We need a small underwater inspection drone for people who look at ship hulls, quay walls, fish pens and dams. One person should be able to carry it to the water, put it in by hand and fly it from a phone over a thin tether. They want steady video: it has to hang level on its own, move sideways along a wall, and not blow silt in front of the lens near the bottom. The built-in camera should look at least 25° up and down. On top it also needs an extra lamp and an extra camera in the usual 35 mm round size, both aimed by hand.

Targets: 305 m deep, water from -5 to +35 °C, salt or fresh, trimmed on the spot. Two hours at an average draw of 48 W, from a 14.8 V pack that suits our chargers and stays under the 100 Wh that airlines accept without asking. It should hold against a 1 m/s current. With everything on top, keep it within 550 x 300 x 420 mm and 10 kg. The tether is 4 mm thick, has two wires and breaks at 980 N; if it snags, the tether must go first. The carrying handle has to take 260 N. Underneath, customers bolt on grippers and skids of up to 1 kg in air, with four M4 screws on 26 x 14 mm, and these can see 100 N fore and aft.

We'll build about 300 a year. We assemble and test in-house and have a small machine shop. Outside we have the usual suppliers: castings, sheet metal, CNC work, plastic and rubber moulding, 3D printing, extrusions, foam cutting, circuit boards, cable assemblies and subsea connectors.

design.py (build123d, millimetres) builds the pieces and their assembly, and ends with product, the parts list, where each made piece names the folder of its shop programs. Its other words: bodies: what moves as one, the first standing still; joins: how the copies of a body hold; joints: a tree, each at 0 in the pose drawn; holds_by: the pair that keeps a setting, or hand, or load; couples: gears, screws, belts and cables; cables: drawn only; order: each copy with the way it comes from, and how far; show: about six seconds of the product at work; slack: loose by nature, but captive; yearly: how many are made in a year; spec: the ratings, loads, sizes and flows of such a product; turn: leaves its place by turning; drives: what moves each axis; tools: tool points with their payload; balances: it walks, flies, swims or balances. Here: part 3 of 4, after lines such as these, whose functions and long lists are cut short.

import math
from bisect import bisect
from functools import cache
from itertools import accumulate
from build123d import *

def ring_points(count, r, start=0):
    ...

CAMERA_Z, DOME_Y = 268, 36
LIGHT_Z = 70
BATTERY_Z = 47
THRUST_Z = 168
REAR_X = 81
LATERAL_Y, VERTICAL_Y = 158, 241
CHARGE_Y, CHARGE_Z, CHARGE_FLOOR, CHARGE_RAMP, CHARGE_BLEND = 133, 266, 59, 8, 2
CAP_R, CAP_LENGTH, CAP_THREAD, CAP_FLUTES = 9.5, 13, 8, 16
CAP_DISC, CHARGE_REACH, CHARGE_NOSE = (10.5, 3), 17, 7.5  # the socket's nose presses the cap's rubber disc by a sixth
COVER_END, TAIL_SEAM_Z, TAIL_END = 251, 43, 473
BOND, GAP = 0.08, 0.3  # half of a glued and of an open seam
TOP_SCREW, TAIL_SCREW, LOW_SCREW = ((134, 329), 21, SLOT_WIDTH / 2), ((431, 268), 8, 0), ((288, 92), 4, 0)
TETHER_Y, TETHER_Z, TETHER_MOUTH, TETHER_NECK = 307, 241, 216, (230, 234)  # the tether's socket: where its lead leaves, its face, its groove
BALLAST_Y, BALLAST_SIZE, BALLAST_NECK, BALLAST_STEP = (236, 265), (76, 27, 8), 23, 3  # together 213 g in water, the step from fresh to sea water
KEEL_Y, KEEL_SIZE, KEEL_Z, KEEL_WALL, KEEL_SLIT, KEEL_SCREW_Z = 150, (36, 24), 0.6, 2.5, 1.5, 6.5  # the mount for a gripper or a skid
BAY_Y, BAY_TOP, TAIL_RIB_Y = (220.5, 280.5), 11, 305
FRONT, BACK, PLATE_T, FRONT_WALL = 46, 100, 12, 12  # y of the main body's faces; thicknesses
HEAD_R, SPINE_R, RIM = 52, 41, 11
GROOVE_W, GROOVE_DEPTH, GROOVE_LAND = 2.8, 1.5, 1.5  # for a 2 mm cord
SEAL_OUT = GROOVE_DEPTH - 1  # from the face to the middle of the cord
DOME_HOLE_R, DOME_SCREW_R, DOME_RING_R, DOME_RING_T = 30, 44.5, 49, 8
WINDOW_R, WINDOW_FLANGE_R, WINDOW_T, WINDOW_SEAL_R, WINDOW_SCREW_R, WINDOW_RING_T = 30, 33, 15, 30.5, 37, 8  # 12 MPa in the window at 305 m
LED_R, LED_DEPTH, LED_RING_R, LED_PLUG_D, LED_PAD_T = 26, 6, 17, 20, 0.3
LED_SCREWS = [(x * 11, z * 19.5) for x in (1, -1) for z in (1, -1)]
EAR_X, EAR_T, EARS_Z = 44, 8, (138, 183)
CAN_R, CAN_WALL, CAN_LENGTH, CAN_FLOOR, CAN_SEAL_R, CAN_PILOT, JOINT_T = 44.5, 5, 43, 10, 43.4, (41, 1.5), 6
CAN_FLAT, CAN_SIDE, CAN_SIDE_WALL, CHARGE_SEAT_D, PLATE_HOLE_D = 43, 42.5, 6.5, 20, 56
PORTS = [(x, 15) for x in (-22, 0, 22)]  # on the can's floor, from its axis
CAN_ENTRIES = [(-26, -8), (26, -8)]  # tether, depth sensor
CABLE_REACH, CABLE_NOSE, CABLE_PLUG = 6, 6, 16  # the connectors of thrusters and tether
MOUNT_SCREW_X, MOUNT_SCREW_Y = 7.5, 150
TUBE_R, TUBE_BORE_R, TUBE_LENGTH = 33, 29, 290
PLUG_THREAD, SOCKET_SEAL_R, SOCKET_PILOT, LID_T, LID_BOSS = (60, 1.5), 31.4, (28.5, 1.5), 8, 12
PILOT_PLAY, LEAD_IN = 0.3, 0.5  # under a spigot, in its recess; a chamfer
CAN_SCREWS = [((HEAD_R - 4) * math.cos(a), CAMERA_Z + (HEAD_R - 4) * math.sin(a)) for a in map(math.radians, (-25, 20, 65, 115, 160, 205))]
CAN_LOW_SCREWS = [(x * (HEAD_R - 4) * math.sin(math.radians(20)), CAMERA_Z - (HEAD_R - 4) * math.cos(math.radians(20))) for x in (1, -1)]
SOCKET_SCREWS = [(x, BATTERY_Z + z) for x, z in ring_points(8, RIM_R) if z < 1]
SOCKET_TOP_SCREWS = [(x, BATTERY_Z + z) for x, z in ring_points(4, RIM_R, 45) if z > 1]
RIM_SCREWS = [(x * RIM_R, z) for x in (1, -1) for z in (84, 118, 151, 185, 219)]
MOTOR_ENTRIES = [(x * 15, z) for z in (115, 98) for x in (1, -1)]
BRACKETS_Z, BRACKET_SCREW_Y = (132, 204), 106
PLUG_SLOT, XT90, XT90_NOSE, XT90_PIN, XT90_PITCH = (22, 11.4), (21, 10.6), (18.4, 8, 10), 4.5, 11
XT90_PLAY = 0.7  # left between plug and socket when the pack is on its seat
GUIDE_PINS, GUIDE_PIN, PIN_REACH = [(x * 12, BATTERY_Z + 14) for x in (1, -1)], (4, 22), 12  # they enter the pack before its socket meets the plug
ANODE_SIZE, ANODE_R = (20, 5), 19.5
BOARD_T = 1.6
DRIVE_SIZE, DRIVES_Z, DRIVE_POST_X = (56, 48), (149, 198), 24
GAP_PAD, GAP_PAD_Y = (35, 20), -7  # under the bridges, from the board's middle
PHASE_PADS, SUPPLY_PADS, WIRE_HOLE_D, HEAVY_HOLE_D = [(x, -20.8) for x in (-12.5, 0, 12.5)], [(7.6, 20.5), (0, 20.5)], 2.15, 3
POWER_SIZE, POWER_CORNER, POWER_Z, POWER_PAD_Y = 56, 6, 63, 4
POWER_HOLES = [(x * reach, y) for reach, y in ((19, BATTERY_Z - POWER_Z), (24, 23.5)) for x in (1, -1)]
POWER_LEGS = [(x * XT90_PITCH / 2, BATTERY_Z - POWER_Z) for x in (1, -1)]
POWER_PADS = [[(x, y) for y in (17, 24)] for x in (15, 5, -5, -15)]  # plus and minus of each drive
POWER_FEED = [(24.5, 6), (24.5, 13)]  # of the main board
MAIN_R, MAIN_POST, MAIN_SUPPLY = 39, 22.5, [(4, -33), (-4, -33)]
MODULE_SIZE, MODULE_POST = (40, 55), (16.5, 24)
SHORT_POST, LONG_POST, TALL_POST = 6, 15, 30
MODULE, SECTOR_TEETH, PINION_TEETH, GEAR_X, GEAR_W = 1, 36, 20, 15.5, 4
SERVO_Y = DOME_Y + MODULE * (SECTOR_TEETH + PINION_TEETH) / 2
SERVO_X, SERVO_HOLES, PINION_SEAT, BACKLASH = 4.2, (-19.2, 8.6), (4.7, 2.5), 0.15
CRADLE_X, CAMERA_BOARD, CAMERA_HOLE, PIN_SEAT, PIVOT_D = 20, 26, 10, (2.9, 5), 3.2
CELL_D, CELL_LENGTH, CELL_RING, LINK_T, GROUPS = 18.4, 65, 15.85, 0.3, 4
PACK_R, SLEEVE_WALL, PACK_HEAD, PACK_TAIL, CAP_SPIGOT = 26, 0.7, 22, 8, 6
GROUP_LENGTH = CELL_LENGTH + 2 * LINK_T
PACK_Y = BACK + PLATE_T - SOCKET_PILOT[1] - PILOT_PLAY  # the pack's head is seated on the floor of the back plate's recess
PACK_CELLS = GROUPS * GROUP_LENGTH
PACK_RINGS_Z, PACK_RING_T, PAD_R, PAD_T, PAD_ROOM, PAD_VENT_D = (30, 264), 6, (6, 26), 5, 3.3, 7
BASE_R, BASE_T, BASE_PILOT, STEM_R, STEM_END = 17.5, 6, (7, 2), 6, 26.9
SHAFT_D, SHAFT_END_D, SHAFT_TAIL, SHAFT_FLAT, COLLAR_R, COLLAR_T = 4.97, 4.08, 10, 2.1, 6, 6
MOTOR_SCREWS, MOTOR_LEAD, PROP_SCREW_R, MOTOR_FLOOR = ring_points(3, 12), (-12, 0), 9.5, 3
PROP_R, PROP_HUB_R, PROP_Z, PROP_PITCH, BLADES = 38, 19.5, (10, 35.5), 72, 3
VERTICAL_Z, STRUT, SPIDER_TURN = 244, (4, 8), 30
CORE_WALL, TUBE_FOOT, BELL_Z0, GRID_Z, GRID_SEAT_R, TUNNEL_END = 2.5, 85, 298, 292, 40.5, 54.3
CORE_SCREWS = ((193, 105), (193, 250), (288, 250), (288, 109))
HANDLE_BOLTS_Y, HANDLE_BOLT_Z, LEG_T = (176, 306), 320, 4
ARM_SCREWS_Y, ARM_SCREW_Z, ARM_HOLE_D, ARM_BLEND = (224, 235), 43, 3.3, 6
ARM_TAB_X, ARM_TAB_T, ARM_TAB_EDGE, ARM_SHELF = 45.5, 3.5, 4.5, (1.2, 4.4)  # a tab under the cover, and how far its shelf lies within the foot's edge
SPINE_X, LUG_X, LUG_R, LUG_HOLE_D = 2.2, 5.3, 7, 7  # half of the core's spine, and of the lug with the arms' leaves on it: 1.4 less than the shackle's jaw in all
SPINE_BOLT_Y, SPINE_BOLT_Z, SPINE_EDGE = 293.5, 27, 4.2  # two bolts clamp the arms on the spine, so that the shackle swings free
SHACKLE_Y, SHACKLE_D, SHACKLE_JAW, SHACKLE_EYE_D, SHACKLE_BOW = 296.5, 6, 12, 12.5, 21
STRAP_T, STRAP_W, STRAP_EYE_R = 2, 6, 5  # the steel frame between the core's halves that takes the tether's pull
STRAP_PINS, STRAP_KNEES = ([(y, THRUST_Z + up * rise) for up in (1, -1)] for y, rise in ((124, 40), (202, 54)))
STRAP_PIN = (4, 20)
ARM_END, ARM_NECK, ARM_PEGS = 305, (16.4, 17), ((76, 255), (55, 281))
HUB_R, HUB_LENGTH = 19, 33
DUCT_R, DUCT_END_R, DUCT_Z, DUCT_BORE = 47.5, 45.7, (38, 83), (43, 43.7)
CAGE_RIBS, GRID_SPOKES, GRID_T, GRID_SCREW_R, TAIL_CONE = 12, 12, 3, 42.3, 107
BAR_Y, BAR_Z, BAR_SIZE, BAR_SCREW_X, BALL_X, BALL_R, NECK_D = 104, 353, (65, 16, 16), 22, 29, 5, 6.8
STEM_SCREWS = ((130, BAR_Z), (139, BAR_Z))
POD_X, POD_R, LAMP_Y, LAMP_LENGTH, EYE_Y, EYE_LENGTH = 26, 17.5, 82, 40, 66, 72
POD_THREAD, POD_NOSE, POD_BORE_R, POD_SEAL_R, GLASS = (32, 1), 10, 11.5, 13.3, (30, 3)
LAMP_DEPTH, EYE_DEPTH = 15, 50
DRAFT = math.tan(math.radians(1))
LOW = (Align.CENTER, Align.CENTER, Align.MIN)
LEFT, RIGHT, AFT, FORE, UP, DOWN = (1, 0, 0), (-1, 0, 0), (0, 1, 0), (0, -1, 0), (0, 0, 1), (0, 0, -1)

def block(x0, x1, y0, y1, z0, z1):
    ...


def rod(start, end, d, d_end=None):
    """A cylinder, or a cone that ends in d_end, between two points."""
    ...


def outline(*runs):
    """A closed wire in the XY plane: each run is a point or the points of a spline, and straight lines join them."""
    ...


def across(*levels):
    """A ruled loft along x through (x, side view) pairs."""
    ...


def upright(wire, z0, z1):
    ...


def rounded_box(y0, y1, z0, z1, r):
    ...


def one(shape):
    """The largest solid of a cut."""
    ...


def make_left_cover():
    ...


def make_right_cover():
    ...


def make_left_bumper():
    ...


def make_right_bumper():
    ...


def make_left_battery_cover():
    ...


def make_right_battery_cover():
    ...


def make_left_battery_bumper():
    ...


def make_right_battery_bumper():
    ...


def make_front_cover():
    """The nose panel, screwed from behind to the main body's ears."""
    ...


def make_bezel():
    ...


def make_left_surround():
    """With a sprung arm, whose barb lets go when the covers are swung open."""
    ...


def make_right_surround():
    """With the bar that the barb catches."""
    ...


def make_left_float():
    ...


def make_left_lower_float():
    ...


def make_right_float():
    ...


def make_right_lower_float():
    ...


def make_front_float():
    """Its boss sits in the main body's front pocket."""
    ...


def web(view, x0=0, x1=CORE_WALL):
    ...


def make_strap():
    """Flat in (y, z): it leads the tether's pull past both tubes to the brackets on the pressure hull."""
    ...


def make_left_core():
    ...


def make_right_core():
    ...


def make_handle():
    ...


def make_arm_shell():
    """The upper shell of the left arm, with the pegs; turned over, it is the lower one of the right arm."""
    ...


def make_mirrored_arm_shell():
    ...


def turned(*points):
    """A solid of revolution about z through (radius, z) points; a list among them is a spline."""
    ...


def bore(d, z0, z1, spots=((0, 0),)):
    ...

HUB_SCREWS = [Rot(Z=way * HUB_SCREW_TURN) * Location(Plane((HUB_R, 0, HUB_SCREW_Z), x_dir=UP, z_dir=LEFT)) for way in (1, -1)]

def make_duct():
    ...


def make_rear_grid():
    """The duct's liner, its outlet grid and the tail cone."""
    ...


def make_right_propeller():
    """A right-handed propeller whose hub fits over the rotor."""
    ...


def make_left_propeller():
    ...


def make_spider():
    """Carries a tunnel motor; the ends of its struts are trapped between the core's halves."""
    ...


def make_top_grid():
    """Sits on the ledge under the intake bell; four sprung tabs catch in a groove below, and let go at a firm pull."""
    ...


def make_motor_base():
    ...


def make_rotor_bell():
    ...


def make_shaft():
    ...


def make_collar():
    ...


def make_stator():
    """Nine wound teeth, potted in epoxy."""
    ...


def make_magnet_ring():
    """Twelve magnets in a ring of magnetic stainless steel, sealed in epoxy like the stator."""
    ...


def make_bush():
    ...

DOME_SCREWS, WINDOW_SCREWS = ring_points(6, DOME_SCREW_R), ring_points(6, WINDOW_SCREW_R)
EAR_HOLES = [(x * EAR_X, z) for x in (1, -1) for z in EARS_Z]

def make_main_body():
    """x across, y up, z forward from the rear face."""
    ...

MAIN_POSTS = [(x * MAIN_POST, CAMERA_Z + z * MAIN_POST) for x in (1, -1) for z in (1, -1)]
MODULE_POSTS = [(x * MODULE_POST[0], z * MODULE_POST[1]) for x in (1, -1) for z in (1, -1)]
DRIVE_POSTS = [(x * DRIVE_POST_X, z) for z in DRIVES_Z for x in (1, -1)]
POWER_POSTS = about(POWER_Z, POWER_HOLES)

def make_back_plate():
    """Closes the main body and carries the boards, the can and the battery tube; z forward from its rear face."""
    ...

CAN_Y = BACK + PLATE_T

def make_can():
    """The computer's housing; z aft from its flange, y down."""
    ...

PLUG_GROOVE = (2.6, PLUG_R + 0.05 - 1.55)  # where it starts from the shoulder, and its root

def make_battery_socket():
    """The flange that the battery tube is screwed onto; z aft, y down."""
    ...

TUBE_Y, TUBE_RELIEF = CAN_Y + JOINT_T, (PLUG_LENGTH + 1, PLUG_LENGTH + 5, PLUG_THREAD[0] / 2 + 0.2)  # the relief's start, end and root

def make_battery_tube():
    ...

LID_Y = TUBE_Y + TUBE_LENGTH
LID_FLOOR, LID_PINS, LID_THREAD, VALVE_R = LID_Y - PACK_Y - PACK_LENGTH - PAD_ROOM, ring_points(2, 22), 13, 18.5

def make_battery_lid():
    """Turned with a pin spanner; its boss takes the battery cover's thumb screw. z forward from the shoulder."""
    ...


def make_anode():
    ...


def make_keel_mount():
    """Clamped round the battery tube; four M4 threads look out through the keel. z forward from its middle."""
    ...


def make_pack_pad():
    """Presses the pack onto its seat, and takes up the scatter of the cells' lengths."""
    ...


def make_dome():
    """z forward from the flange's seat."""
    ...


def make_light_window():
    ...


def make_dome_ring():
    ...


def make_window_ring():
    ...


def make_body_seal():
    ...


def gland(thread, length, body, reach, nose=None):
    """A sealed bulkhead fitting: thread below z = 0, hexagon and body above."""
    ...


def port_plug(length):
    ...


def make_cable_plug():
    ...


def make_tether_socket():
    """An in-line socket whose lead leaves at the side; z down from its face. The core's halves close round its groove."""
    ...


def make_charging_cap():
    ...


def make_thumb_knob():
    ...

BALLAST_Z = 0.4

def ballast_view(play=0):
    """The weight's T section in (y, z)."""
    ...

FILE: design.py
def make_ballast():
    length = BALLAST_SIZE[0]
    with BuildPart() as weight:
        add(web(ballast_view(), -length / 2, length / 2))
        add(bore(6, 0, BALLAST_SIZE[2]), mode=Mode.SUBTRACT)  # for the spanner's pin, and the rail's catch
    return weight.part


def make_ballast_rail():
    """Two T slots across the keel, each with a sprung catch."""
    top, root = BALLAST_Z + BALLAST_SIZE[2] + 0.2, -10.5
    with BuildPart() as rail:
        add(web(rounded_box(BAY_Y[0] + BOND, BAY_Y[1] - BOND, 1.4, BAY_TOP - BOND, 1), -18, 18))
        for y in BALLAST_Y:
            add(Pos(0, y, BALLAST_Z) * web(ballast_view(0.2), -30, 30), mode=Mode.SUBTRACT)
            add([block(root, 4.2, y - 5, y - 4, top - 1, 20), block(root, 4.2, y + 4, y + 5, top - 1, 20), block(3.2, 4.2, y - 5, y + 5, top - 1, 20)], mode=Mode.SUBTRACT)
            add(across(*((x, rounded_box(y - 4.5, y + 4.5, top + thick, 20, 0.1)) for x, thick in ((root, 1.5), (4, 0.9)))), mode=Mode.SUBTRACT)
            add(rod((0, y, top - 1), (0, y, top + 0.1), 4.2, 5.9))
    return one(rail.part)


def make_shackle():
    """A D shackle; its pin lies along x through the origin."""
    jaw, half, start = SHACKLE_JAW / 2, (SHACKLE_JAW + SHACKLE_D) / 2, SHACKLE_D * 0.6
    bow = Edge.make_three_point_arc((half, SHACKLE_BOW, 0), (0, SHACKLE_BOW + half, 0), (-half, SHACKLE_BOW, 0))
    path = Wire([Edge.make_line((half, start, 0), bow @ 0), bow, Edge.make_line(bow @ 1, (-half, start, 0))])
    with BuildPart() as shackle:
        add(Solid.sweep(Face(Wire.make_circle(SHACKLE_D / 2 - 0.05, Plane(path @ 0, z_dir=path % 0))), path))
        add([rod((x * jaw, 0, 0), (x * (jaw + SHACKLE_D), 0, 0), SHACKLE_EYE_D) for x in (1, -1)])
        add([rod((0, 0, 0), (20, 0, 0), SHACKLE_D + 0.3), rod((0, 0, 0), (-20, 0, 0), SHACKLE_D)], mode=Mode.SUBTRACT)
    return shackle.part


SHACKLE_PIN = SHACKLE_JAW + 2 * SHACKLE_D
GRIP_Y, GRIP_X = SHACKLE_Y + SHACKLE_BOW + SHACKLE_JAW / 2 + 4.55, 4


def make_tether_grip():
    """An eye on a ribbed sleeve that is clamped onto the tether; the origin is the eye's centre."""
    with BuildPart() as grip:
        add([Solid.make_torus(6, 1.5, Plane.YZ), rod((0, 5.8, 0), (0, 18, 0), 2.8)])
        add([rod((GRIP_X / 2, y0, 0), (GRIP_X / 2, y1, 0), d) for y0, y1, d in ((16, 44, 11), (18, 23, 13.5), (27, 32, 13.5), (36, 41, 13.5))])
        add(rod((GRIP_X, 15, 0), (GRIP_X, 45, 0), 4.2), mode=Mode.SUBTRACT)
    return grip.part


# ---------------------------------------------------------------- boards, camera, battery


def board(shape, holes, *wires):
    with BuildPart() as piece:
        extrude(shape, BOARD_T, dir=(0, 0, 1))
        add([hole for d, spots in ((3.2, holes), *wires) for hole in bore(d, 0, BOARD_T, spots)], mode=Mode.SUBTRACT)
    return piece.part


def corners(x, y):
    return [(i * x, j * y) for i in (1, -1) for j in (1, -1)]


def make_led_board():
    return board(Face(Wire.make_circle(LED_R)), LED_SCREWS)


def make_main_board():
    return board(Face(Wire.make_circle(MAIN_R)), corners(MAIN_POST, MAIN_POST), (WIRE_HOLE_D, MAIN_SUPPLY))


def make_drive_board():
    width, height = DRIVE_SIZE
    return board(Face(rounded_box(-width / 2, width / 2, -height / 2, height / 2, 2)), [(x * DRIVE_POST_X, 0) for x in (1, -1)], (HEAVY_HOLE_D, PHASE_PADS + SUPPLY_PADS))


def make_power_board():
    half = POWER_SIZE / 2
    return board(Face(rounded_box(-half, half, -half, half, POWER_CORNER)), POWER_HOLES, (HEAVY_HOLE_D, sum(POWER_PADS, [])), (WIRE_HOLE_D, POWER_FEED), (XT90_PIN + 0.2, POWER_LEGS))


def gap_pad(size, gap):
    """Leads heat to the hull; drawn as it lies, squeezed to its gap."""
    return Solid.make_box(*size, gap, Plane((-size[0] / 2, -size[1] / 2, 0)))


def make_led_pad():
    with BuildPart() as pad:
        Cylinder(LED_R, LED_PAD_T, align=LOW)
        add(bore(LED_PLUG_D, 0, LED_PAD_T) + bore(4, 0, LED_PAD_T, LED_SCREWS), mode=Mode.SUBTRACT)
    return pad.part


def make_module(chips):
    width, height = MODULE_SIZE
    with BuildPart() as module:
        add(board(Face(rounded_box(-width / 2, width / 2, -height / 2, height / 2, 3)), corners(*MODULE_POST)))
        add([block(x - w / 2, x + w / 2, y - h / 2, y + h / 2, BOARD_T, BOARD_T + t) for x, y, w, h, t in chips])
    return module.part


def gear_outline(teeth, first=0, last=None):
    """Points of involute teeth at 20 degrees, with backlash; tooth 0 points along +x."""
    pitch = MODULE * teeth / 2
    base, root, tip = pitch * math.cos(math.radians(20)), pitch - 1.25 * MODULE, pitch + MODULE
    involute = lambda r: math.tan(a := math.acos(min(base / r, 1))) - a
    half = lambda r: (math.pi * MODULE / 2 - BACKLASH) / (2 * pitch) + involute(pitch) - involute(r)
    radii = [root, *(max(base, root + 0.3) + (tip - max(base, root + 0.3)) * k / 4 for k in range(5))]
    flanks = [(r, -half(r)) for r in radii] + [(r, half(r)) for r in radii[::-1]]
    return [(r * math.cos(t), r * math.sin(t)) for k in range(first, teeth if last is None else last + 1) for r, a in flanks for t in [a + 2 * math.pi * k / teeth]]


def make_pinion():
    with BuildPart() as pinion:
        add(upright(outline(*gear_outline(PINION_TEETH)), 0, GEAR_W))
        add(bore(PINION_SEAT[0], 0, PINION_SEAT[1]) + bore(2.4, 0, GEAR_W), mode=Mode.SUBTRACT)  # the servo's spline cuts its seat
    return pinion.part


def make_camera_cradle():
    """Carries the camera module on two pins, with the gear sector on its left cheek; the tilt axis is x."""
    half = CAMERA_BOARD / 2
    with BuildPart() as cradle:
        add(block(-half - 2, half + 2, 6, 8.4, -half, half))
        add([web(rounded_box(-4, 8.4, -5, 5, 2), *sorted((x * (half + 0.5), x * CRADLE_X))) for x in (1, -1)])
        add(web(outline((0, 0), *gear_outline(SECTOR_TEETH, -5, 5)), GEAR_X, GEAR_X + GEAR_W))
        add([rod((x, 3.6, z), (x, 7, z), 5) for x, z in corners(CAMERA_HOLE, CAMERA_HOLE)])
        add([rod((x, 3, z), (x, 9, z), 1.8) for x, z in corners(CAMERA_HOLE, CAMERA_HOLE)], mode=Mode.SUBTRACT)
        add([*(rod((x * (CRADLE_X - PIN_SEAT[1]), 0, 0), (x * 30, 0, 0), PIN_SEAT[0]) for x in (1, -1)), block(-6, 6, 5, 9, -half, 2 - half / 2)], mode=Mode.SUBTRACT)
    return one(cradle.part)


def make_camera_module():
    half = CAMERA_BOARD / 2
    with BuildPart() as camera:
        add(block(-half, half, -half, half, 0, BOARD_T))
        add(turned((0, 1), (7.5, 1), (7.5, 11), (6, 11), (6, 18), (9, 19), (9, 25), (7.5, 25), (7, 24), (5.5, 24), [(5, 23.4), (3, 24.4), (0, 24.8)]))
        add(bore(2.4, 0, BOARD_T, corners(CAMERA_HOLE, CAMERA_HOLE)), mode=Mode.SUBTRACT)
    return camera.part


BRACKET_Y = BACK - SHORT_POST - BOARD_T - LONG_POST


def make_tilt_bracket():
    """Stands on the main board's posts; y is the vehicle's, x and z are from the camera's axis."""
    face = BRACKET_Y - 3
    with BuildPart() as bracket:
        add([rod((x, face, z), (x, BRACKET_Y, z), 8) for x, z in corners(MAIN_POST, MAIN_POST)])
        add([block(*sorted((x * (CRADLE_X + 0.3), x * (MAIN_POST + 3))), face, BRACKET_Y, -MAIN_POST, MAIN_POST) for x in (1, -1)])
        add([block(-MAIN_POST, MAIN_POST, face, BRACKET_Y, *span) for span in ((-MAIN_POST - 1, 5 - MAIN_POST), (7, 13))])
        add([web(outline((BRACKET_Y, -9), (BRACKET_Y, 9), (DOME_Y, 4.5), (DOME_Y - 4.5, 3), (DOME_Y - 4.5, -3), (DOME_Y, -4.5)), *sorted((x * (CRADLE_X + 0.3), x * (CRADLE_X + 3.3)))) for x in (1, -1)])
        add(web(rounded_box(SERVO_Y - 6, BRACKET_Y, -MAIN_POST - 1, 13, 0.5), SERVO_X - 5, SERVO_X))
        add(block(-20, 15, SERVO_Y - 7, SERVO_Y + 6.4, -17, 6.4), mode=Mode.SUBTRACT)
        add([rod((x0, SERVO_Y, z), (x1, SERVO_Y, z), d) for z in SERVO_HOLES for x0, x1, d in ((-9, 9, 2.4), (-30, -9, 5))], mode=Mode.SUBTRACT)
        add([rod((x, face - 6, z), (x, BRACKET_Y, z), 3.4) for x, z in corners(MAIN_POST, MAIN_POST)], mode=Mode.SUBTRACT)
        add([rod((-30, DOME_Y, 0), (30, DOME_Y, 0), PIVOT_D), rod((15, SERVO_Y, 0), (30, SERVO_Y, 0), 6)], mode=Mode.SUBTRACT)
    return one(bracket.part)


def make_servo_case():
    """Micro servo, 22.8 x 12.2: the ears' underside is z = 0, the output's axis z."""
    middle = sum(SERVO_HOLES) / 2
    with BuildPart() as case:
        add([block(middle - 11.4, middle + 11.4, -6.1, 6.1, -15.9, 6.8), block(middle - 16.15, middle + 16.15, -6.1, 6.1, 0, 2.5)])
        add(bore(11.6, 6, 10.8) + bore(5.6, 6, 10.8, [(-6.6, 0)]))
        add(bore(2.3, -1, 3, [(x, 0) for x in SERVO_HOLES]) + bore(5.2, 8.8, 11), mode=Mode.SUBTRACT)
    return case.part


def make_servo_output():
    return turned((0, 8.8), (2.4, 8.8), (2.4, 13.8), (1, 13.8), (1, 9.2), (0, 9.2))


def xt90_body(size, z0, z1, r=3.5):
    return upright(rounded_box(-size[0] / 2, size[0] / 2, -size[1] / 2, size[1] / 2, r), z0, z1)


def make_battery_plug():
    """XT90 plug for a board: its pins lie in a shroud that ends short of the pack's seat. z aft from the board."""
    (width, height, deep), length, pins = XT90_NOSE, PACK_Y - XT90_PLAY - (BACK - SHORT_POST), ring_points(2, XT90_PITCH / 2)
    with BuildPart() as plug:
        add(xt90_body(XT90, 0, length))
        add(xt90_body((width + 0.3, height + 0.3), length - deep, length, 2.6), mode=Mode.SUBTRACT)
        add(bore(XT90_PIN, -BOARD_T - 1.5, length - 1, pins))
    return plug.part


def make_pack_socket():
    """XT90 socket that stands on the protection board; its nose goes into the plug's shroud."""
    *nose, deep = XT90_NOSE
    with BuildPart() as socket:
        add([xt90_body(XT90, 0, PACK_HEAD - CAP_SPIGOT), xt90_body(nose, -deep, 0, 2.5)])
        add(bore(XT90_PIN, -deep, 0, ring_points(2, XT90_PITCH / 2)), mode=Mode.SUBTRACT)
    return socket.part


PACK_BORE_R = PACK_R - SLEEVE_WALL
PACK_PINS = [(x, BATTERY_Z - z) for x, z in GUIDE_PINS]
AIRWAY_W, AIRWAY_DEPTH = 6, 0.7  # a groove in the pack's face joins the tube's air to the main body's
# The wires lie in the outer grooves between the cells, at these angles, and are soldered there before the sleeve goes on.
MINUS_TURN, CELL_TURN = 270, 72
PLUS_TURN, SENSE_TURN = MINUS_TURN + CELL_TURN, MINUS_TURN - CELL_TURN
PACK_WIRE, WIRE_R, NOTCH_W = 6, 21, 9  # 10 mm2 over its PTFE, its distance from the axis, and the notch in a link that passes it
TAB_R, TAB_W, TAB_LENGTH = WIRE_R + PACK_WIRE / 2, 12, CAP_SPIGOT  # an end link's tab, and the protection board's two ears
SENSE_TAG, SENSE_R = 2.6, 22  # the width of a link's solder tag, and the place of its hole


def ear(turn, z0, z1, play=0):
    """An ear of the protection board, or its room."""
    return block(WIRE_R - 2, TAB_R + 5 * play, -TAB_W / 2 - play, TAB_W / 2 + play, z0, z1).rotate(Axis.Z, turn)


def make_pack_head():
    """The pack's front cap. Its face is the pack's seat, and its spigot carries the cells; the guide pins' holes are blind."""
    shoulder, hole = PACK_HEAD - CAP_SPIGOT, PIN_REACH + 1
    with BuildPart() as cap:
        add(turned((0, 0), (PACK_R - 1, 0), (PACK_R, 1), (PACK_R, shoulder), (PACK_BORE_R - 0.1, shoulder), (PACK_BORE_R - 0.1, PACK_HEAD), (23.3, PACK_HEAD), (23.3, shoulder), (22, shoulder), (22, shoulder - 1), (24, shoulder - 3), (24, 1.8), (0, 1.8)))
        add([upright(rounded_box(-12.2, 12.2, -7, 7, 4), 1, 11), *bore(7, 1, hole + 1.5, PACK_PINS)])
        add([upright(rounded_box(-10.6, 10.6, -5.4, 5.4, 3.5), 0, 12), *bore(4.4, 0, hole, PACK_PINS)], mode=Mode.SUBTRACT)
        add([rod((x, y, 0), (x, y, LEAD_IN), 4.4 + 2 * LEAD_IN, 4.4) for x, y in PACK_PINS], mode=Mode.SUBTRACT)
        add(block(-AIRWAY_W / 2, AIRWAY_W / 2, 0, PACK_R + 1, 0, AIRWAY_DEPTH), mode=Mode.SUBTRACT)
        add([ear(turn, shoulder, PACK_HEAD, 0.4) for turn in (MINUS_TURN, PLUS_TURN)], mode=Mode.SUBTRACT)
        add([ear(turn, shoulder - 3, shoulder) & bore(48, 0, shoulder)[0] for turn in (MINUS_TURN, PLUS_TURN)], mode=Mode.SUBTRACT)  # for the solder
    return cap.part


BAIL_R, BAIL_WIRE, BAIL_Z = 19.5, 1.6, PACK_TAIL - 2.5


def make_pack_tail():
    """The rear cap; the bail folds into its recess."""
    with BuildPart() as cap:
        add(turned((0, 0), (PACK_BORE_R - 0.1, 0), (PACK_BORE_R - 0.1, CAP_SPIGOT), (PACK_R, CAP_SPIGOT), (PACK_R, PACK_TAIL - 1), (PACK_R - 1, PACK_TAIL), (22.5, PACK_TAIL), (22.5, 2), (0, 2)))
        add([block(*sorted((x * 12, x * 17)), -3, 3, 1, PACK_TAIL) for x in (1, -1)])
        add(rod((-18, 0, BAIL_Z), (18, 0, BAIL_Z), 2), mode=Mode.SUBTRACT)
    return cap.part


BAIL_BEND, BAIL_PIN = 2, 6


def make_bail():
    r, bend = BAIL_R, BAIL_BEND
    with BuildPart() as bail:
        with BuildLine() as path:
            Line((r - bend - BAIL_PIN, 0), (r - bend, 0))
            CenterArc((r - bend, bend), bend, -90, 90)
            CenterArc((0, bend), r, 0, 180)
            CenterArc((bend - r, bend), bend, 180, 90)
            Line((bend - r, 0), (bend + BAIL_PIN - r, 0))
        with BuildSketch(Plane((r - bend - BAIL_PIN, 0, 0), z_dir=(1, 0, 0))):
            Circle(BAIL_WIRE / 2)
        sweep(path=path.wire())
    return bail.part


SLEEVE_LENGTH = PACK_CELLS + 2 * CAP_SPIGOT


def make_pack_sleeve():
    return turned((PACK_BORE_R, 0), (PACK_R, 0), (PACK_R, SLEEVE_LENGTH), (PACK_BORE_R, SLEEVE_LENGTH))


def make_pack_ring():
    """Centres the pack in the tube, so that it enters the flange and the lid enters over it."""
    inner, outer = PACK_R + 0.15, TUBE_BORE_R - 0.4
    return turned((inner, 0), (outer - 1.2, 0), (outer, 2), (outer, PACK_RING_T - 2), (outer - 1.2, PACK_RING_T), (inner, PACK_RING_T))


LINK_R, LINK_HOLE = 24.5, 12.3
GROUPS_Z = [PACK_HEAD + k * GROUP_LENGTH for k in range(GROUPS)]


def link_view():
    """A ring over five cells, with the notches for the wires on either side of +x."""
    with BuildSketch() as view:
        Circle(LINK_R)
        Circle(LINK_HOLE / 2, mode=Mode.SUBTRACT)
        with PolarLocations(WIRE_R + NOTCH_W / 2, 2, -CELL_TURN, 4 * CELL_TURN):
            SlotCenterToCenter(NOTCH_W, NOTCH_W, mode=Mode.SUBTRACT)
    return view.face()


def make_cell_link():
    """Nickel-plated strip, welded on five cells while they lie open; two that meet are then welded together in the grooves between the cells."""
    with BuildPart() as link:
        with BuildSketch():
            add(link_view())
            with PolarLocations(SENSE_R - NOTCH_W / 2, 1, -CELL_TURN):
                SlotCenterToCenter(NOTCH_W, SENSE_TAG)
            with PolarLocations(SENSE_R, 1, -CELL_TURN):
                Circle(0.5, mode=Mode.SUBTRACT)
        extrude(amount=LINK_T)
    return link.part


def end_link_view(length):
    """With a tongue that ends at length along +x."""
    with BuildSketch() as view:
        add(link_view())
        with Locations((TAB_R - 1.5, 0)):
            Rectangle(LINK_R, 2 * LINK_R, align=(Align.MIN, Align.CENTER), mode=Mode.SUBTRACT)
        with Locations((length, 0)):
            Rectangle(length - WIRE_R, TAB_W, align=(Align.MAX, Align.CENTER))
    return view.face()


def make_end_link():
    """Its tab is bent forward: at the front onto the protection board's ear, at the rear round the plus lead's end."""
    start, top = TAB_R - LINK_T, LINK_T + TAB_LENGTH
    with BuildPart() as link:
        extrude(end_link_view(start), LINK_T, dir=UP)
        with BuildSketch(Plane.XZ):
            with BuildLine():
                CenterArc((start, 2 * LINK_T), LINK_T, -90, 90)
                CenterArc((start, 2 * LINK_T), 2 * LINK_T, -90, 90)
                Polyline((TAB_R, 2 * LINK_T), (TAB_R, top), (TAB_R + LINK_T, top), (TAB_R + LINK_T, 2 * LINK_T))
                Line((start, 0), (start, LINK_T))
            make_face()
        extrude(amount=TAB_W / 2, both=True)
    return link.part


def make_cell():
    r = CELL_D / 2
    return turned((0, 0), (r - 0.4, 0), (r, 0.5), (r, 63.3), (r - 0.4, 63.8), (3.3, 63.8), (3.3, CELL_LENGTH), (0, CELL_LENGTH))


def make_protection_board():
    with BuildPart() as module:
        Cylinder(23.1, BOARD_T, align=LOW)
        add([ear(turn, 0, BOARD_T) for turn in (MINUS_TURN, PLUS_TURN)])
        add(bore(4.2, 0, BOARD_T, ring_points(1, WIRE_R, PLUS_TURN)), mode=Mode.SUBTRACT)
        add([block(x - 2.5, x + 2.5, y - 3, y + 3, BOARD_T, BOARD_T + 1.2) for x in (-12, -6, 6, 12) for y in (-9, 9)])
    return module.part


# ---------------------------------------------------------------- top accessory set


MOUNT_Z = CAMERA_Z + CAN_FLAT


def make_base_mount():
    """Screwed to the can; the top cover screw passes through its neck, and its tongue takes the T-bar."""
    (y, z), _, pad = TOP_SCREW
    half = pad - 0.5
    with BuildPart() as mount:
        add(upright(rounded_box(-16, 16, y - 9, MOUNT_SCREW_Y + 5, 3), MOUNT_Z, MOUNT_Z + 4))
        add(upright(rounded_box(-half, half, y - 9, y + 7, 1.5), MOUNT_Z + 1, BAR_Z - 8.3))
        add(rod((-pad, y, z), (pad, y, z), 10))  # the covers' bosses bear on it
        add(web(rounded_box(y - 9, y + 10, BAR_Z - 8.4, BAR_Z + 6, 3), -3, 3))
        add(bore(3.4, MOUNT_Z, MOUNT_Z + 5, [(x * MOUNT_SCREW_X, MOUNT_SCREW_Y) for x in (1, -1)]), mode=Mode.SUBTRACT)
        add([rod((-9, *spot), (9, *spot), 4.5) for spot in ((y, z), *STEM_SCREWS)], mode=Mode.SUBTRACT)
    return mount.part


def bar_half(way):
    """Half of the bar, ahead of (-1) or behind (1) the balls; the origin lies between them."""
    length, depth, height = BAR_SIZE
    with BuildPart() as half:
        add(Solid.extrude(Face(Plane.XZ.offset(-way * 0.5) * rounded_box(-length / 2, length / 2, -height / 2, height / 2, 4)), (0, way * (depth / 2 - 0.5), 0)))
        for z in (1, -1):
            spans = ((-14, 14), (-22, -16), (16, 22)) if way < 0 else ((-22, -11), (11, 22))
            add([upright(rounded_box(*span, *sorted((way * 2.5, way * 6)), 1), *sorted((z * 5.5, z * 9))) for span in spans], mode=Mode.SUBTRACT)
        for x in (1, -1):
            add([Pos(x * BALL_X) * Solid.make_sphere(BALL_R), rod((x * BALL_X, 0, 0), (x * (BALL_X + 6), 0, 0), NECK_D + 0.3, NECK_D + 2.8)], mode=Mode.SUBTRACT)
    return half.part


def make_bar_clamp():
    face = -BAR_SIZE[1] / 2
    with BuildPart() as clamp:
        add(bar_half(-1))
        add([rod((x, face + 1, 0), (x, face - 2, 0), 10) for x in (BAR_SCREW_X, -BAR_SCREW_X)] + [rod((0, face + 1, 0), (0, face - 2.5, 0), 9)])
        add([rod((x, 0, 0), (x, -20, 0), 4.4 if x else 5.4) for x in (BAR_SCREW_X, 0, -BAR_SCREW_X)], mode=Mode.SUBTRACT)
    return clamp.part

def make_t_bar():
    _, depth, height = BAR_SIZE
    end = STEM_SCREWS[-1][0] - BAR_Y + 5
    with BuildPart() as bar:
        add(bar_half(1))
        add(web(rounded_box(depth / 2 - 4, end, -height / 2, height / 2, 3), -8, 8))
        add(block(-3.05, 3.05, STEM_SCREWS[0][0] - BAR_Y - 5.4, end + 1, -9, 9), mode=Mode.SUBTRACT)
        add([upright(rounded_box(-5, 5, 7, 17, 1.5), *sorted((z * 2, z * 9))) for z in (1, -1)], mode=Mode.SUBTRACT)
        add([rod((x * BAR_SCREW_X, 0, 0), (x * BAR_SCREW_X, 20, 0), 4.4) for x in (1, -1)], mode=Mode.SUBTRACT)
        add([rod((-9, y - BAR_Y, 0), (9, y - BAR_Y, 0), 4.4) for y, _ in STEM_SCREWS], mode=Mode.SUBTRACT)
        with BuildSketch(Plane.XZ.offset(-depth / 2)):
            with Locations((BAR_SCREW_X, 0), (-BAR_SCREW_X, 0)):
                RegularPolygon(3.6, 6, major_radius=False)
        extrude(amount=2, mode=Mode.SUBTRACT)
    return bar.part


HOOK_TURN, BAND_CORD, BAND_Y, SADDLE_T = 138, 4.4, 5, 2.8
BAND_TAB, BAND_RIBS = (15, 9, 2.6), (3, 2.2, 1.2)  # length, width and thickness; count, pitch and diameter


def round_pod(r, turn, y=0):
    """A point about the pod's axis; turn counts from the outboard side."""
    return Vector(POD_X + r * math.cos(math.radians(turn)), y, r * math.sin(math.radians(turn)))


def make_pod_cradle():
    """A saddle for a 35 mm body on a ball; the band's ends hook over its two horns."""
    outer = POD_R + SADDLE_T
    arc = lambda r, way: Edge.make_three_point_arc(*[round_pod(r, t, -11) for t in (112, 180, 248)[::way]])
    inside, outside = arc(POD_R, 1), arc(outer, -1)
    with BuildPart() as cradle:
        add(Solid.extrude(Face(Wire([inside, Edge.make_line(inside @ 1, outside @ 0), outside, Edge.make_line(outside @ 1, inside @ 0)])), (0, 22, 0)))
        add([Solid.make_sphere(BALL_R), rod((2, 0, 0), (POD_X - POD_R - 1, 0, 0), NECK_D)])
        for turn in (HOOK_TURN, -HOOK_TURN):
            add([rod(round_pod(outer - 1, turn), round_pod(outer + 5, turn), 5.4), rod(round_pod(outer + 4.6, turn), round_pod(outer + 6, turn), 7.5)])
    return cradle.part


def make_band():
    """A silicone ring with a ribbed pull tab, as it lies round the pod and both horns."""
    low, high = POD_R + BAND_CORD / 2 - 0.2, POD_R + SADDLE_T + BAND_CORD / 2 - 0.05
    rise = {0: low, 25: low, 50: low, 72: low + 0.2, 92: low + 1.5, 112: high, 126: high}
    strand = sorted({(way * turn, r) for turn, r in rise.items() for way in (1, -1)})
    bend = [(HOOK_TURN + 12.5 * math.sin(t), BAND_Y * math.cos(t)) for t in (k * math.pi / 6 for k in range(7))]
    half = [round_pod(r, turn, BAND_Y) for turn, r in strand] + [round_pod(high, turn, y) for turn, y in bend]
    points = half + [Vector(p.X, -p.Y, -p.Z) for p in half]
    path = Edge.make_spline(points, periodic=True)
    halves = [path.trim(*span) for span in ((0, 0.5), (0.5, 1))]
    with BuildPart() as band:
        add([Solid.sweep(Face(Wire.make_circle(BAND_CORD / 2, Plane(part @ 0, z_dir=part % 0))), Wire([part])) for part in halves])
        (length, width, thick), (ribs, pitch, rib_d), tip = BAND_TAB, BAND_RIBS, round_pod(high, bend[3][0])
        middle = tip + Vector(1 - length / 2, 0, 0.4)
        with BuildSketch(Plane(middle)):
            SlotOverall(length, width)
        extrude(amount=thick / 2, both=True)
        add([rod(*(middle + (pitch * k - length / 4, y, thick / 2 - 0.1) for y in (-width / 4, width / 4)), rib_d) for k in range(ribs)])
    return band.part


POD_SPIGOT = POD_NOSE - GLASS[1] - 2
POD_GROOVE = (POD_SEAL_R - 1, POD_SEAL_R + 1, 1.1)
POD_SEAM = (8, 0.5, 0.4)  # a fine groove near the rear end: its place, width and depth


def pod_outside(length):
    """A pod's body from its rear end to the face that the glass lies on, z = 0."""
    thread, rear = POD_THREAD[0] / 2, GLASS[1] + 2 - length
    return [(POD_R - 2, rear), (POD_R, rear + 2), (POD_R, -POD_SPIGOT - 0.2), (thread - 0.8, -POD_SPIGOT - 0.2), (thread - 0.8, 1.8 - POD_SPIGOT), (thread, 1.8 - POD_SPIGOT), (thread, -0.6), (thread - 0.6, 0)]


def pod_body(length, depth):
    inner, outer, deep = POD_GROOVE
    outside, (place, width, cut) = pod_outside(length), POD_SEAM
    rear = outside[0][1]
    seam = [(POD_R, rear + place), (POD_R - cut, rear + place), (POD_R - cut, rear + place + width), (POD_R, rear + place + width)]
    return turned((5, rear), *outside[:2], *seam, *outside[2:], (outer, 0), (outer, -deep), (inner, -deep), (inner, 0), (POD_BORE_R, 0), (POD_BORE_R, -depth), (5, -depth))


def make_lamp_body():
    return pod_body(LAMP_LENGTH, LAMP_DEPTH)


def make_eye_body():
    return pod_body(EYE_LENGTH, EYE_DEPTH)


POD_RING = [(POD_THREAD[0] / 2, -POD_SPIGOT), (POD_THREAD[0] / 2, GLASS[1]), (13, GLASS[1]), (13, GLASS[1] + 1), (14, GLASS[1] + 2)]


def make_pod_ring():
    return turned(*POD_RING, (POD_R - 0.5, GLASS[1] + 2), (POD_R, GLASS[1] + 1.5), (POD_R, -POD_SPIGOT))


REFLECTOR = [(POD_BORE_R - 0.5, -0.4), (4.6, BOARD_T + 0.8 - LAMP_DEPTH), (4.6, BOARD_T - LAMP_DEPTH)]


def make_reflector():
    return turned(*REFLECTOR, (POD_BORE_R - 0.1, REFLECTOR[-1][1]), (POD_BORE_R - 0.1, REFLECTOR[0][1]))


def make_emitter():
    return turned((0, 0), (POD_BORE_R - 0.2, 0), (POD_BORE_R - 0.2, BOARD_T), (4.2, BOARD_T), [(4.2, 3.5), (3, 6.2), (0, 7.4)])


def make_eye_module():
    r, front = POD_BORE_R - 0.1, EYE_DEPTH - 0.5
    return turned((0, 0), (r, 0), (r, front), (9.5, front), (9, front - 1), (7.5, front - 1), (7, front - 2), (5, front - 2), [(4.5, front - 3), (2.5, front - 2), (0, front - 1.6)])


# ---------------------------------------------------------------- standard parts


def socket_key(size, top, depth):
    return Pos(Z=top - depth) * extrude(RegularPolygon(size / 2, 6, major_radius=False), depth)


@cache
def cap_screw(d, length):
    head, key = {2: (3.8, 1.5), 3: (5.5, 2.5), 4: (7, 3), 5: (8.5, 4), 6: (10, 5)}[d]
    return turned((0, -length), (d * 0.38, -length), (d / 2, d * 0.12 - length), (d / 2, 0), (head / 2, 0), (head / 2, d * 0.9), (head / 2 - d * 0.09, d), (0, d)) - socket_key(key, d, d * 0.55)


@cache
def button_screw(length):
    return turned((0, -length), (1.15, -length), (1.5, 0.36 - length), (1.5, 0), (2.85, 0), [(2.85, 0.25), (2.3, 1), (1.25, 1.65)], (0, 1.65)) - socket_key(2, 1.65, 1)


@cache
def tapping_screw(d, length):
    head, high = d * 0.95, d * 0.83
    screw = turned((0, -length), (d * 0.1, -length), (d / 2, d * 0.8 - length), (d / 2, 0), (head, 0), (head, high * 0.58), (head * 0.65, high), (0, high))
    return screw - block(-head / 2, head / 2, -0.3, 0.3, high / 2, high) - block(-0.3, 0.3, -head / 2, head / 2, high / 2, high)


def nut(d, flats, height):
    return socket_key(flats, height, height) - bore(d, 0, height)[0]


def lock_nut_of(d, flats, hexagon, height):
    collar = turned((0, 0), (0.47 * flats, 0), (0.47 * flats, 0.9 * height), (0.4 * flats, height), (0, height))
    return socket_key(flats, hexagon, hexagon) + collar - bore(d, 0, height)[0]


def standoff(length):
    return socket_key(5.5, length, length) + bore(3, -6, 0)[0] - bore(3, length - min(length - 1, 7), length)[0]


def pin(d, length):
    return turned((0, 0), (d * 0.4, 0), (d / 2, d / 10), (d / 2, length - d / 10), (d * 0.4, length), (0, length))


def o_ring(inside, cord):
    return Solid.make_torus((inside + cord) / 2, cord / 2)


def make_insert():
    return turned((2, -8), (2.5, -8), (2.5, 0), (2, 0))


def make_set_screw():
    return turned((0, -3), (1.15, -3), (1.5, -2.64), (1.5, 0), (0, 0)) - socket_key(1.5, 0, 1.17)


def make_thumb_bolt():
    return turned((0, -THUMB_LENGTH), (2.4, -THUMB_LENGTH), (3, 0.6 - THUMB_LENGTH), (3, 0), (0, 0)) + socket_key(10, 4, 4)


# ---------------------------------------------------------------- places


def fore(y, z=0, x=0):
    """A place whose z points to the nose, with its y up."""
    return Location(Plane((x, y, z), x_dir=(1, 0, 0), z_dir=(0, -1, 0)))


def aft(y, z=0, x=0):
    """A place whose z points to the tail, with its y down."""
    return Location(Plane((x, y, z), x_dir=(1, 0, 0), z_dir=(0, 1, 0)))


def abeam(x, y, z, way=1):
    """A place whose z points to the left (1) or to the right (-1), with its x up."""
    return Location(Plane((x, y, z), x_dir=(0, 0, 1), z_dir=(way, 0, 0)))


SIDES, OVER = (1, -1), Rot(X=180)
DUCTS = [aft(ARM_END, THRUST_Z, side * REAR_X) * Rot(Z=90 + 90 * side) for side in SIDES]
LATERAL = Pos(-STRUT[1] / 2, LATERAL_Y, THRUST_Z) * Rot(X=SPIDER_TURN + 180) * abeam(0, 0, 0, -1)
MOTORS = [*(at * Pos(Z=HUB_LENGTH) for at in DUCTS), Pos(0, VERTICAL_Y, VERTICAL_Z), LATERAL]
THRUSTERS = ["left thruster", "right thruster", "vertical thruster", "lateral thruster"]
COLLAR_Z = -BASE_PILOT[1] - 1.1 - COLLAR_T
TILT, SERVO = Pos(0, DOME_Y, CAMERA_Z), abeam(SERVO_X, SERVO_Y, CAMERA_Z)
CAMERA_Y = DOME_Y + 3.6
REAR_BOARDS_Y = BACK - SHORT_POST
FRONT_BOARDS_Y = REAR_BOARDS_Y - 2 * BOARD_T - TALL_POST
DRIVES = [fore(REAR_BOARDS_Y, z) for z in DRIVES_Z] + [aft(FRONT_BOARDS_Y, z) * Rot(Z=180) for z in DRIVES_Z]  # two by two, face to face, with their backs to the hull
POWER = fore(REAR_BOARDS_Y, POWER_Z)
LED_Y, CAN_END = FRONT + LED_DEPTH - LED_PAD_T, CAN_Y + CAN_LENGTH
CAN_INSIDE = CAN_END - CAN_FLOOR
COMPUTER_Y = CAN_INSIDE - SHORT_POST - BOARD_T  # its chips face the can's floor
MODEM_Y = COMPUTER_Y - SHORT_POST
TETHER = Pos(0, TETHER_Y, TETHER_MOUTH) * OVER
CABLE_SOCKETS = [*(aft(CAN_Y, z, x) for x, z in MOTOR_ENTRIES), aft(CAN_END, CAMERA_Z + CAN_ENTRIES[0][1], CAN_ENTRIES[0][0])]
CAP = abeam(-CAN_SIDE - CHARGE_REACH, CHARGE_Y, CHARGE_Z, -1)
PACK = aft(PACK_Y, BATTERY_Z)
BAR = Pos(0, BAR_Y, BAR_Z)
CRADLES = [BAR * Pos(side * BALL_X) * Rot(Y=90 - 90 * side) for side in SIDES]
EYE, LAMP = (fore(y + GLASS[1] + 2, BAR_Z, side * (BALL_X + POD_X)) for side, y in zip(SIDES, (EYE_Y, LAMP_Y)))
PODS = [EYE, LAMP]
POD_ENDS = [EYE_Y + EYE_LENGTH, LAMP_Y + LAMP_LENGTH]
ENTRY_REACH, PORT_REACH, PORT_PLUG = 14, 8, 20
COVER_SCREWS = [(TOP_SCREW[0], *TOP_SCREW[1:], 35), (TAIL_SCREW[0], *TAIL_SCREW[1:], 16), ((LOW_SCREW[0][0] + 1, LOW_SCREW[0][1]), *LOW_SCREW[1:], 12)]
THUMB_LENGTH, KNOB_Y, LEAF_X = 55, TAIL_END + 0.08, LUG_X - SPINE_BOLT_Z * DRAFT

if __name__ == "__main__":
    arm_shell, mirrored_arm_shell, duct, rear_grid, spider = make_arm_shell(), make_mirrored_arm_shell(), make_duct(), make_rear_grid(), make_spider()
    right_propeller, motor_base, bush, stator, magnet_ring = make_right_propeller(), make_motor_base(), make_bush(), make_stator(), make_magnet_ring()
    rotor_bell, shaft, collar, set_screw, insert = make_rotor_bell(), make_shaft(), make_collar(), make_set_screw(), make_insert()
    drive_board, cell, cell_link, end_link, pack_ring, ballast = make_drive_board(), make_cell(), make_cell_link(), make_end_link(), make_pack_ring(), make_ballast()
    pod_cradle, band, pod_ring, pod_glass = make_pod_cradle(), make_band(), make_pod_ring(), bore(GLASS[0], 0, GLASS[1])[0]
    short_post, long_post, tall_post = standoff(SHORT_POST), standoff(LONG_POST), standoff(TALL_POST)
    thick_pad, thin_pad = gap_pad(GAP_PAD, SHORT_POST), gap_pad(GAP_PAD, FRONT_BOARDS_Y - FRONT - FRONT_WALL)
    entry, port, plug = gland(10, PLATE_T, 13, ENTRY_REACH), gland(12, CAN_FLOOR, 14, PORT_REACH, (12, 8)), port_plug(PORT_PLUG)
    cable_socket, cable_plug = gland(10, CAN_FLOOR, 13, CABLE_REACH, (10, CABLE_NOSE)), make_cable_plug()
    nut_m2, nut_m4, small_lock_nut, lock_nut = nut(2, 4, 1.6), nut(4, 7, 3.2), lock_nut_of(3, 5.5, 2.4, 4), lock_nut_of(5, 8, 4.7, 6.2)
    guide_pin, tilt_pin, strap_pin = pin(*GUIDE_PIN), pin(3, 10), pin(*STRAP_PIN)
    assembly = Compound(children=[
        Pos() * make_left_cover(),  # Left cover-1
        Pos() * make_right_cover(),  # Right cover-1
        Pos() * make_left_bumper(),  # Left bumper-1
        Pos() * make_right_bumper(),  # Right bumper-1
        Pos() * make_left_surround(),  # Left surround-1
        Pos() * make_right_surround(),  # Right surround-1
        Pos() * make_left_battery_cover(),  # Left battery cover-1
        Pos() * make_right_battery_cover(),  # Right battery cover-1
        Pos() * make_left_battery_bumper(),  # Left battery bumper-1
        Pos() * make_right_battery_bumper(),  # Right battery bumper-1
        Pos() * make_front_cover(),  # Front cover-1
        Pos(Z=CAMERA_Z) * make_bezel(),  # Bezel-1
        Pos() * make_left_float(),  # Left float-1
        Pos() * make_right_float(),  # Right float-1
        Pos() * make_left_lower_float(),  # Left lower float-1
        Pos() * make_right_lower_float(),  # Right lower float-1
        Pos() * make_front_float(),  # Front float-1
        Pos() * make_left_core(),  # Left core-1
        Pos() * make_right_core(),  # Right core-1
        Pos() * make_handle(),  # Handle-1
        Pos(0, VERTICAL_Y, GRID_Z) * make_top_grid(),  # Top grid-1
        Pos() * make_ballast_rail(),  # Ballast rail-1
        *[Pos(0, y, BALLAST_Z) * ballast for y in BALLAST_Y],  # Ballast
        aft(KNOB_Y, BATTERY_Z) * make_thumb_knob(),  # Thumb knob-1
        aft(KNOB_Y, BATTERY_Z) * make_thumb_bolt(),  # Thumb bolt-1
        *[abeam(-end, *spot) * insert for spot, _, end, _ in COVER_SCREWS],  # Insert
        abeam(COVER_SCREWS[0][1], *COVER_SCREWS[0][0]) * cap_screw(4, COVER_SCREWS[0][3]),  # Top cover screw-1
        abeam(COVER_SCREWS[1][1], *COVER_SCREWS[1][0]) * cap_screw(4, COVER_SCREWS[1][3]),  # Tail cover screw-1
        abeam(COVER_SCREWS[2][1], *COVER_SCREWS[2][0]) * cap_screw(4, COVER_SCREWS[2][3]),  # Low cover screw-1
        *[aft(FRONT + EAR_T, z, x) * tapping_screw(2.9, 16) for x, z in EAR_HOLES],  # Front cover screw
        *[abeam(3.5, y, z) * tapping_screw(2.9, 16) for y, z in CORE_SCREWS],  # Core screw
        *[abeam(side * (SPINE_R + 3), BRACKET_SCREW_Y, z, side) * cap_screw(4, 12) for side in SIDES for z in BRACKETS_Z],  # Bracket screw
        *[abeam(LEG_T / 2 + 3, y, HANDLE_BOLT_Z) * cap_screw(5, 20) for y in HANDLE_BOLTS_Y],  # Handle bolt
        *[abeam(-LEG_T / 2 - 3, y, HANDLE_BOLT_Z, -1) * lock_nut for y in HANDLE_BOLTS_Y],  # Handle nut
        *[Pos(Z=THRUST_Z) * Rot(Y=turn) * arm_shell for turn in (0, 180)],  # Arm shell
        *[Pos(Z=THRUST_Z) * Rot(Y=turn) * mirrored_arm_shell for turn in (180, 0)],  # Mirrored arm shell
        *[abeam(side * (ARM_TAB_X + ARM_TAB_T), y, THRUST_Z + up * ARM_SCREW_Z, side) * tapping_screw(2.9, 9.5) for side in SIDES for up in SIDES for y in ARM_SCREWS_Y],  # Arm screw
        *[abeam(LEAF_X, SPINE_BOLT_Y, THRUST_Z + up * SPINE_BOLT_Z) * cap_screw(3, 16) for up in SIDES],  # Spine bolt
        *[abeam(-LEAF_X, SPINE_BOLT_Y, THRUST_Z + up * SPINE_BOLT_Z, -1) * Rot(Z=30) * small_lock_nut for up in SIDES],  # Spine nut
        Location(Plane.YZ.offset(-STRAP_T / 2)) * make_strap(),  # Strap-1
        *[abeam(-STRAP_PIN[1] / 2, y, z) * strap_pin for y, z in STRAP_PINS],  # Strap pin
        TETHER * make_tether_socket(),  # Tether socket-1
        TETHER * make_cable_plug(),  # Tether plug-1
        Pos(0, SHACKLE_Y, THRUST_Z) * make_shackle(),  # Shackle-1
        Pos(0, GRIP_Y, THRUST_Z) * make_tether_grip(),  # Tether grip-1
        abeam(SHACKLE_PIN / 2, SHACKLE_Y, THRUST_Z) * cap_screw(SHACKLE_D, SHACKLE_PIN),  # Shackle pin-1
        *[at * duct for at in DUCTS],  # Duct
        *[at * place * tapping_screw(2.9, 9.5) for at in DUCTS for place in HUB_SCREWS],  # Duct screw
        *[at * rear_grid for at in DUCTS],  # Rear grid
        *[at * Pos(x, y, DUCT_Z[1] + GRID_T) * tapping_screw(2.2, 9.5) for at in DUCTS for x, y in ring_points(4, GRID_SCREW_R, 45)],  # Grid screw
        *[at * spider for at in MOTORS[2:]],  # Spider
        *[at * motor_base for at in MOTORS],  # Motor base
        *[at * end * bush for at in MOTORS for end in (Pos(Z=STEM_END), Pos(Z=-BASE_PILOT[1]) * OVER)],  # Bush
        *[at * stator for at in MOTORS],  # Stator
        *[at * magnet_ring for at in MOTORS],  # Magnet ring
        *[at * rotor_bell for at in MOTORS],  # Rotor bell
        *[at * shaft for at in MOTORS],  # Shaft
        *[at * Pos(Z=COLLAR_Z) * collar for at in MOTORS],  # Collar
        *[at * abeam(SHAFT_FLAT + 3, 0, COLLAR_Z + COLLAR_T / 2) * set_screw for at in MOTORS],  # Set screw, nylon patch
        *[at * Pos(x, y, -MOTOR_FLOOR) * OVER * cap_screw(3, 8) for at in MOTORS for x, y in MOTOR_SCREWS],  # Motor screw, nylon patch
        MOTORS[0] * make_left_propeller(),  # Left propeller-1
        *[at * right_propeller for at in MOTORS[1:]],  # Right propeller
        *[at * Pos(x, y, PROP_Z[1]) * cap_screw(3, 8) for at in MOTORS for x, y in ring_points(2, PROP_SCREW_R)],  # Propeller screw, nylon patch
        fore(BACK) * make_main_body(),  # Main body-1
        fore(BACK - SEAL_OUT) * make_body_seal(),  # Body seal-1
        fore(CAN_Y) * make_back_plate(),  # Back plate-1
        fore(FRONT + SEAL_OUT, CAMERA_Z) * o_ring(71, 2),  # Dome seal-1
        fore(FRONT, CAMERA_Z) * make_dome(),  # Dome-1
        fore(FRONT, CAMERA_Z) * make_dome_ring(),  # Dome ring-1
        *[fore(FRONT - DOME_RING_T, CAMERA_Z + z, x) * button_screw(14) for x, z in DOME_SCREWS],  # Dome screw
        fore(LED_Y + LED_PAD_T, LIGHT_Z) * make_led_pad(),  # LED pad-1
        fore(LED_Y, LIGHT_Z) * make_led_board(),  # LED board-1
        *[fore(LED_Y - BOARD_T, LIGHT_Z + z, x) * button_screw(6) for x, z in LED_SCREWS],  # LED screw
        fore(FRONT + SEAL_OUT, LIGHT_Z) * o_ring(59, 2),  # Window seal-1
        fore(FRONT, LIGHT_Z) * make_light_window(),  # Light window-1
        fore(FRONT, LIGHT_Z) * make_window_ring(),  # Window ring-1
        *[fore(FRONT - WINDOW_RING_T, LIGHT_Z + z, x) * button_screw(14) for x, z in WINDOW_SCREWS],  # Window screw
        aft(CAN_Y + SEAL_OUT, CAMERA_Z) * o_ring(84, 2),  # Can seal-1
        aft(CAN_Y, CAMERA_Z) * make_can(),  # Can-1
        aft(CAN_Y + SEAL_OUT, BATTERY_Z) * o_ring(60, 2),  # Socket seal-1
        aft(CAN_Y, BATTERY_Z) * make_battery_socket(),  # Battery socket-1
        *[aft(TUBE_Y, z, x) * cap_screw(3, 25) for x, z in CAN_SCREWS + SOCKET_SCREWS],  # Flange screw
        *[aft(TUBE_Y, z, x) * cap_screw(3, 12) for x, z in CAN_LOW_SCREWS + SOCKET_TOP_SCREWS],  # Short flange screw
        *[aft(CAN_Y, z, x) * cap_screw(3, 20) for x, z in RIM_SCREWS],  # Rim screw
        *[aft(end + way * (PLUG_GROOVE[0] + GROOVE_W / 2), BATTERY_Z) * o_ring(58, 2) for end, way in ((TUBE_Y, 1), (LID_Y, -1))],  # Tube seal
        aft(TUBE_Y, BATTERY_Z) * make_battery_tube(),  # Battery tube-1
        fore(LID_Y, BATTERY_Z) * make_battery_lid(),  # Battery lid-1
        fore(LID_Y - LID_FLOOR, BATTERY_Z) * make_pack_pad(),  # Pack pad-1
        aft(LID_Y + LID_T, BATTERY_Z + VALVE_R) * gland(10, 9, 13, 7),  # Relief valve-1
        aft(LID_Y + LID_T, BATTERY_Z - ANODE_R) * make_anode(),  # Anode-1
        aft(LID_Y + LID_T + ANODE_SIZE[1], BATTERY_Z - ANODE_R) * cap_screw(3, 10),  # Anode screw-1
        fore(KEEL_Y, BATTERY_Z) * make_keel_mount(),  # Keel mount-1
        abeam(KEEL_SIZE[0] / 2, KEEL_Y, KEEL_SCREW_Z) * cap_screw(4, 35),  # Keel screw-1
        *[at * cable_socket for at in CABLE_SOCKETS],  # Cable socket
        *[at * Pos(Z=CABLE_REACH) * cable_plug for at in CABLE_SOCKETS],  # Cable plug
        *[aft(y, BAR_Z, side * (BALL_X + POD_X)) * entry for side, y in zip(SIDES, POD_ENDS)],  # Penetrator
        aft(CAN_END, CAMERA_Z + CAN_ENTRIES[1][1], CAN_ENTRIES[1][0]) * gland(10, CAN_FLOOR, 15, 9),  # Depth sensor-1
        *[aft(CAN_END, CAMERA_Z + z, x) * port for x, z in PORTS],  # Guest port
        *[aft(CAN_END + PORT_REACH, CAMERA_Z + z, x) * plug for x, z in PORTS[::-2]],  # Port plug
        aft(CAN_END + PORT_REACH, CAMERA_Z + PORTS[1][1]) * port_plug(13),  # Blind plug-1
        abeam(-CAN_SIDE, CHARGE_Y, CHARGE_Z, -1) * gland(12, 6, 14, CHARGE_REACH, (12, CHARGE_NOSE)),  # Charging socket-1
        CAP * make_charging_cap(),  # Charging cap-1
        CAP * Pos(Z=CAP_THREAD + 2 - CAP_DISC[1]) * Solid.make_cylinder(CAP_DISC[0] / 2, CAP_DISC[1]),  # Cap seal-1

        aft(REAR_BOARDS_Y, BATTERY_Z) * make_battery_plug(),  # Battery plug-1
        *[aft(PACK_Y + PIN_REACH - GUIDE_PIN[1], z, x) * guide_pin for x, z in GUIDE_PINS],  # Guide pin
        *[fore(BACK, z, x) * short_post for x, z in MAIN_POSTS + DRIVE_POSTS + POWER_POSTS] + [fore(y, CAMERA_Z + z, x) * short_post for y in (CAN_INSIDE, COMPUTER_Y) for x, z in MODULE_POSTS],  # Short post
        *[fore(REAR_BOARDS_Y - BOARD_T, z, x) * long_post for x, z in MAIN_POSTS],  # Long post
        *[fore(REAR_BOARDS_Y - BOARD_T, z, x) * tall_post for x, z in DRIVE_POSTS],  # Tall post
        fore(REAR_BOARDS_Y, CAMERA_Z) * make_main_board(),  # Main board-1
        POWER * make_power_board(),  # Power board-1
        *[at * drive_board for at in DRIVES],  # Drive board
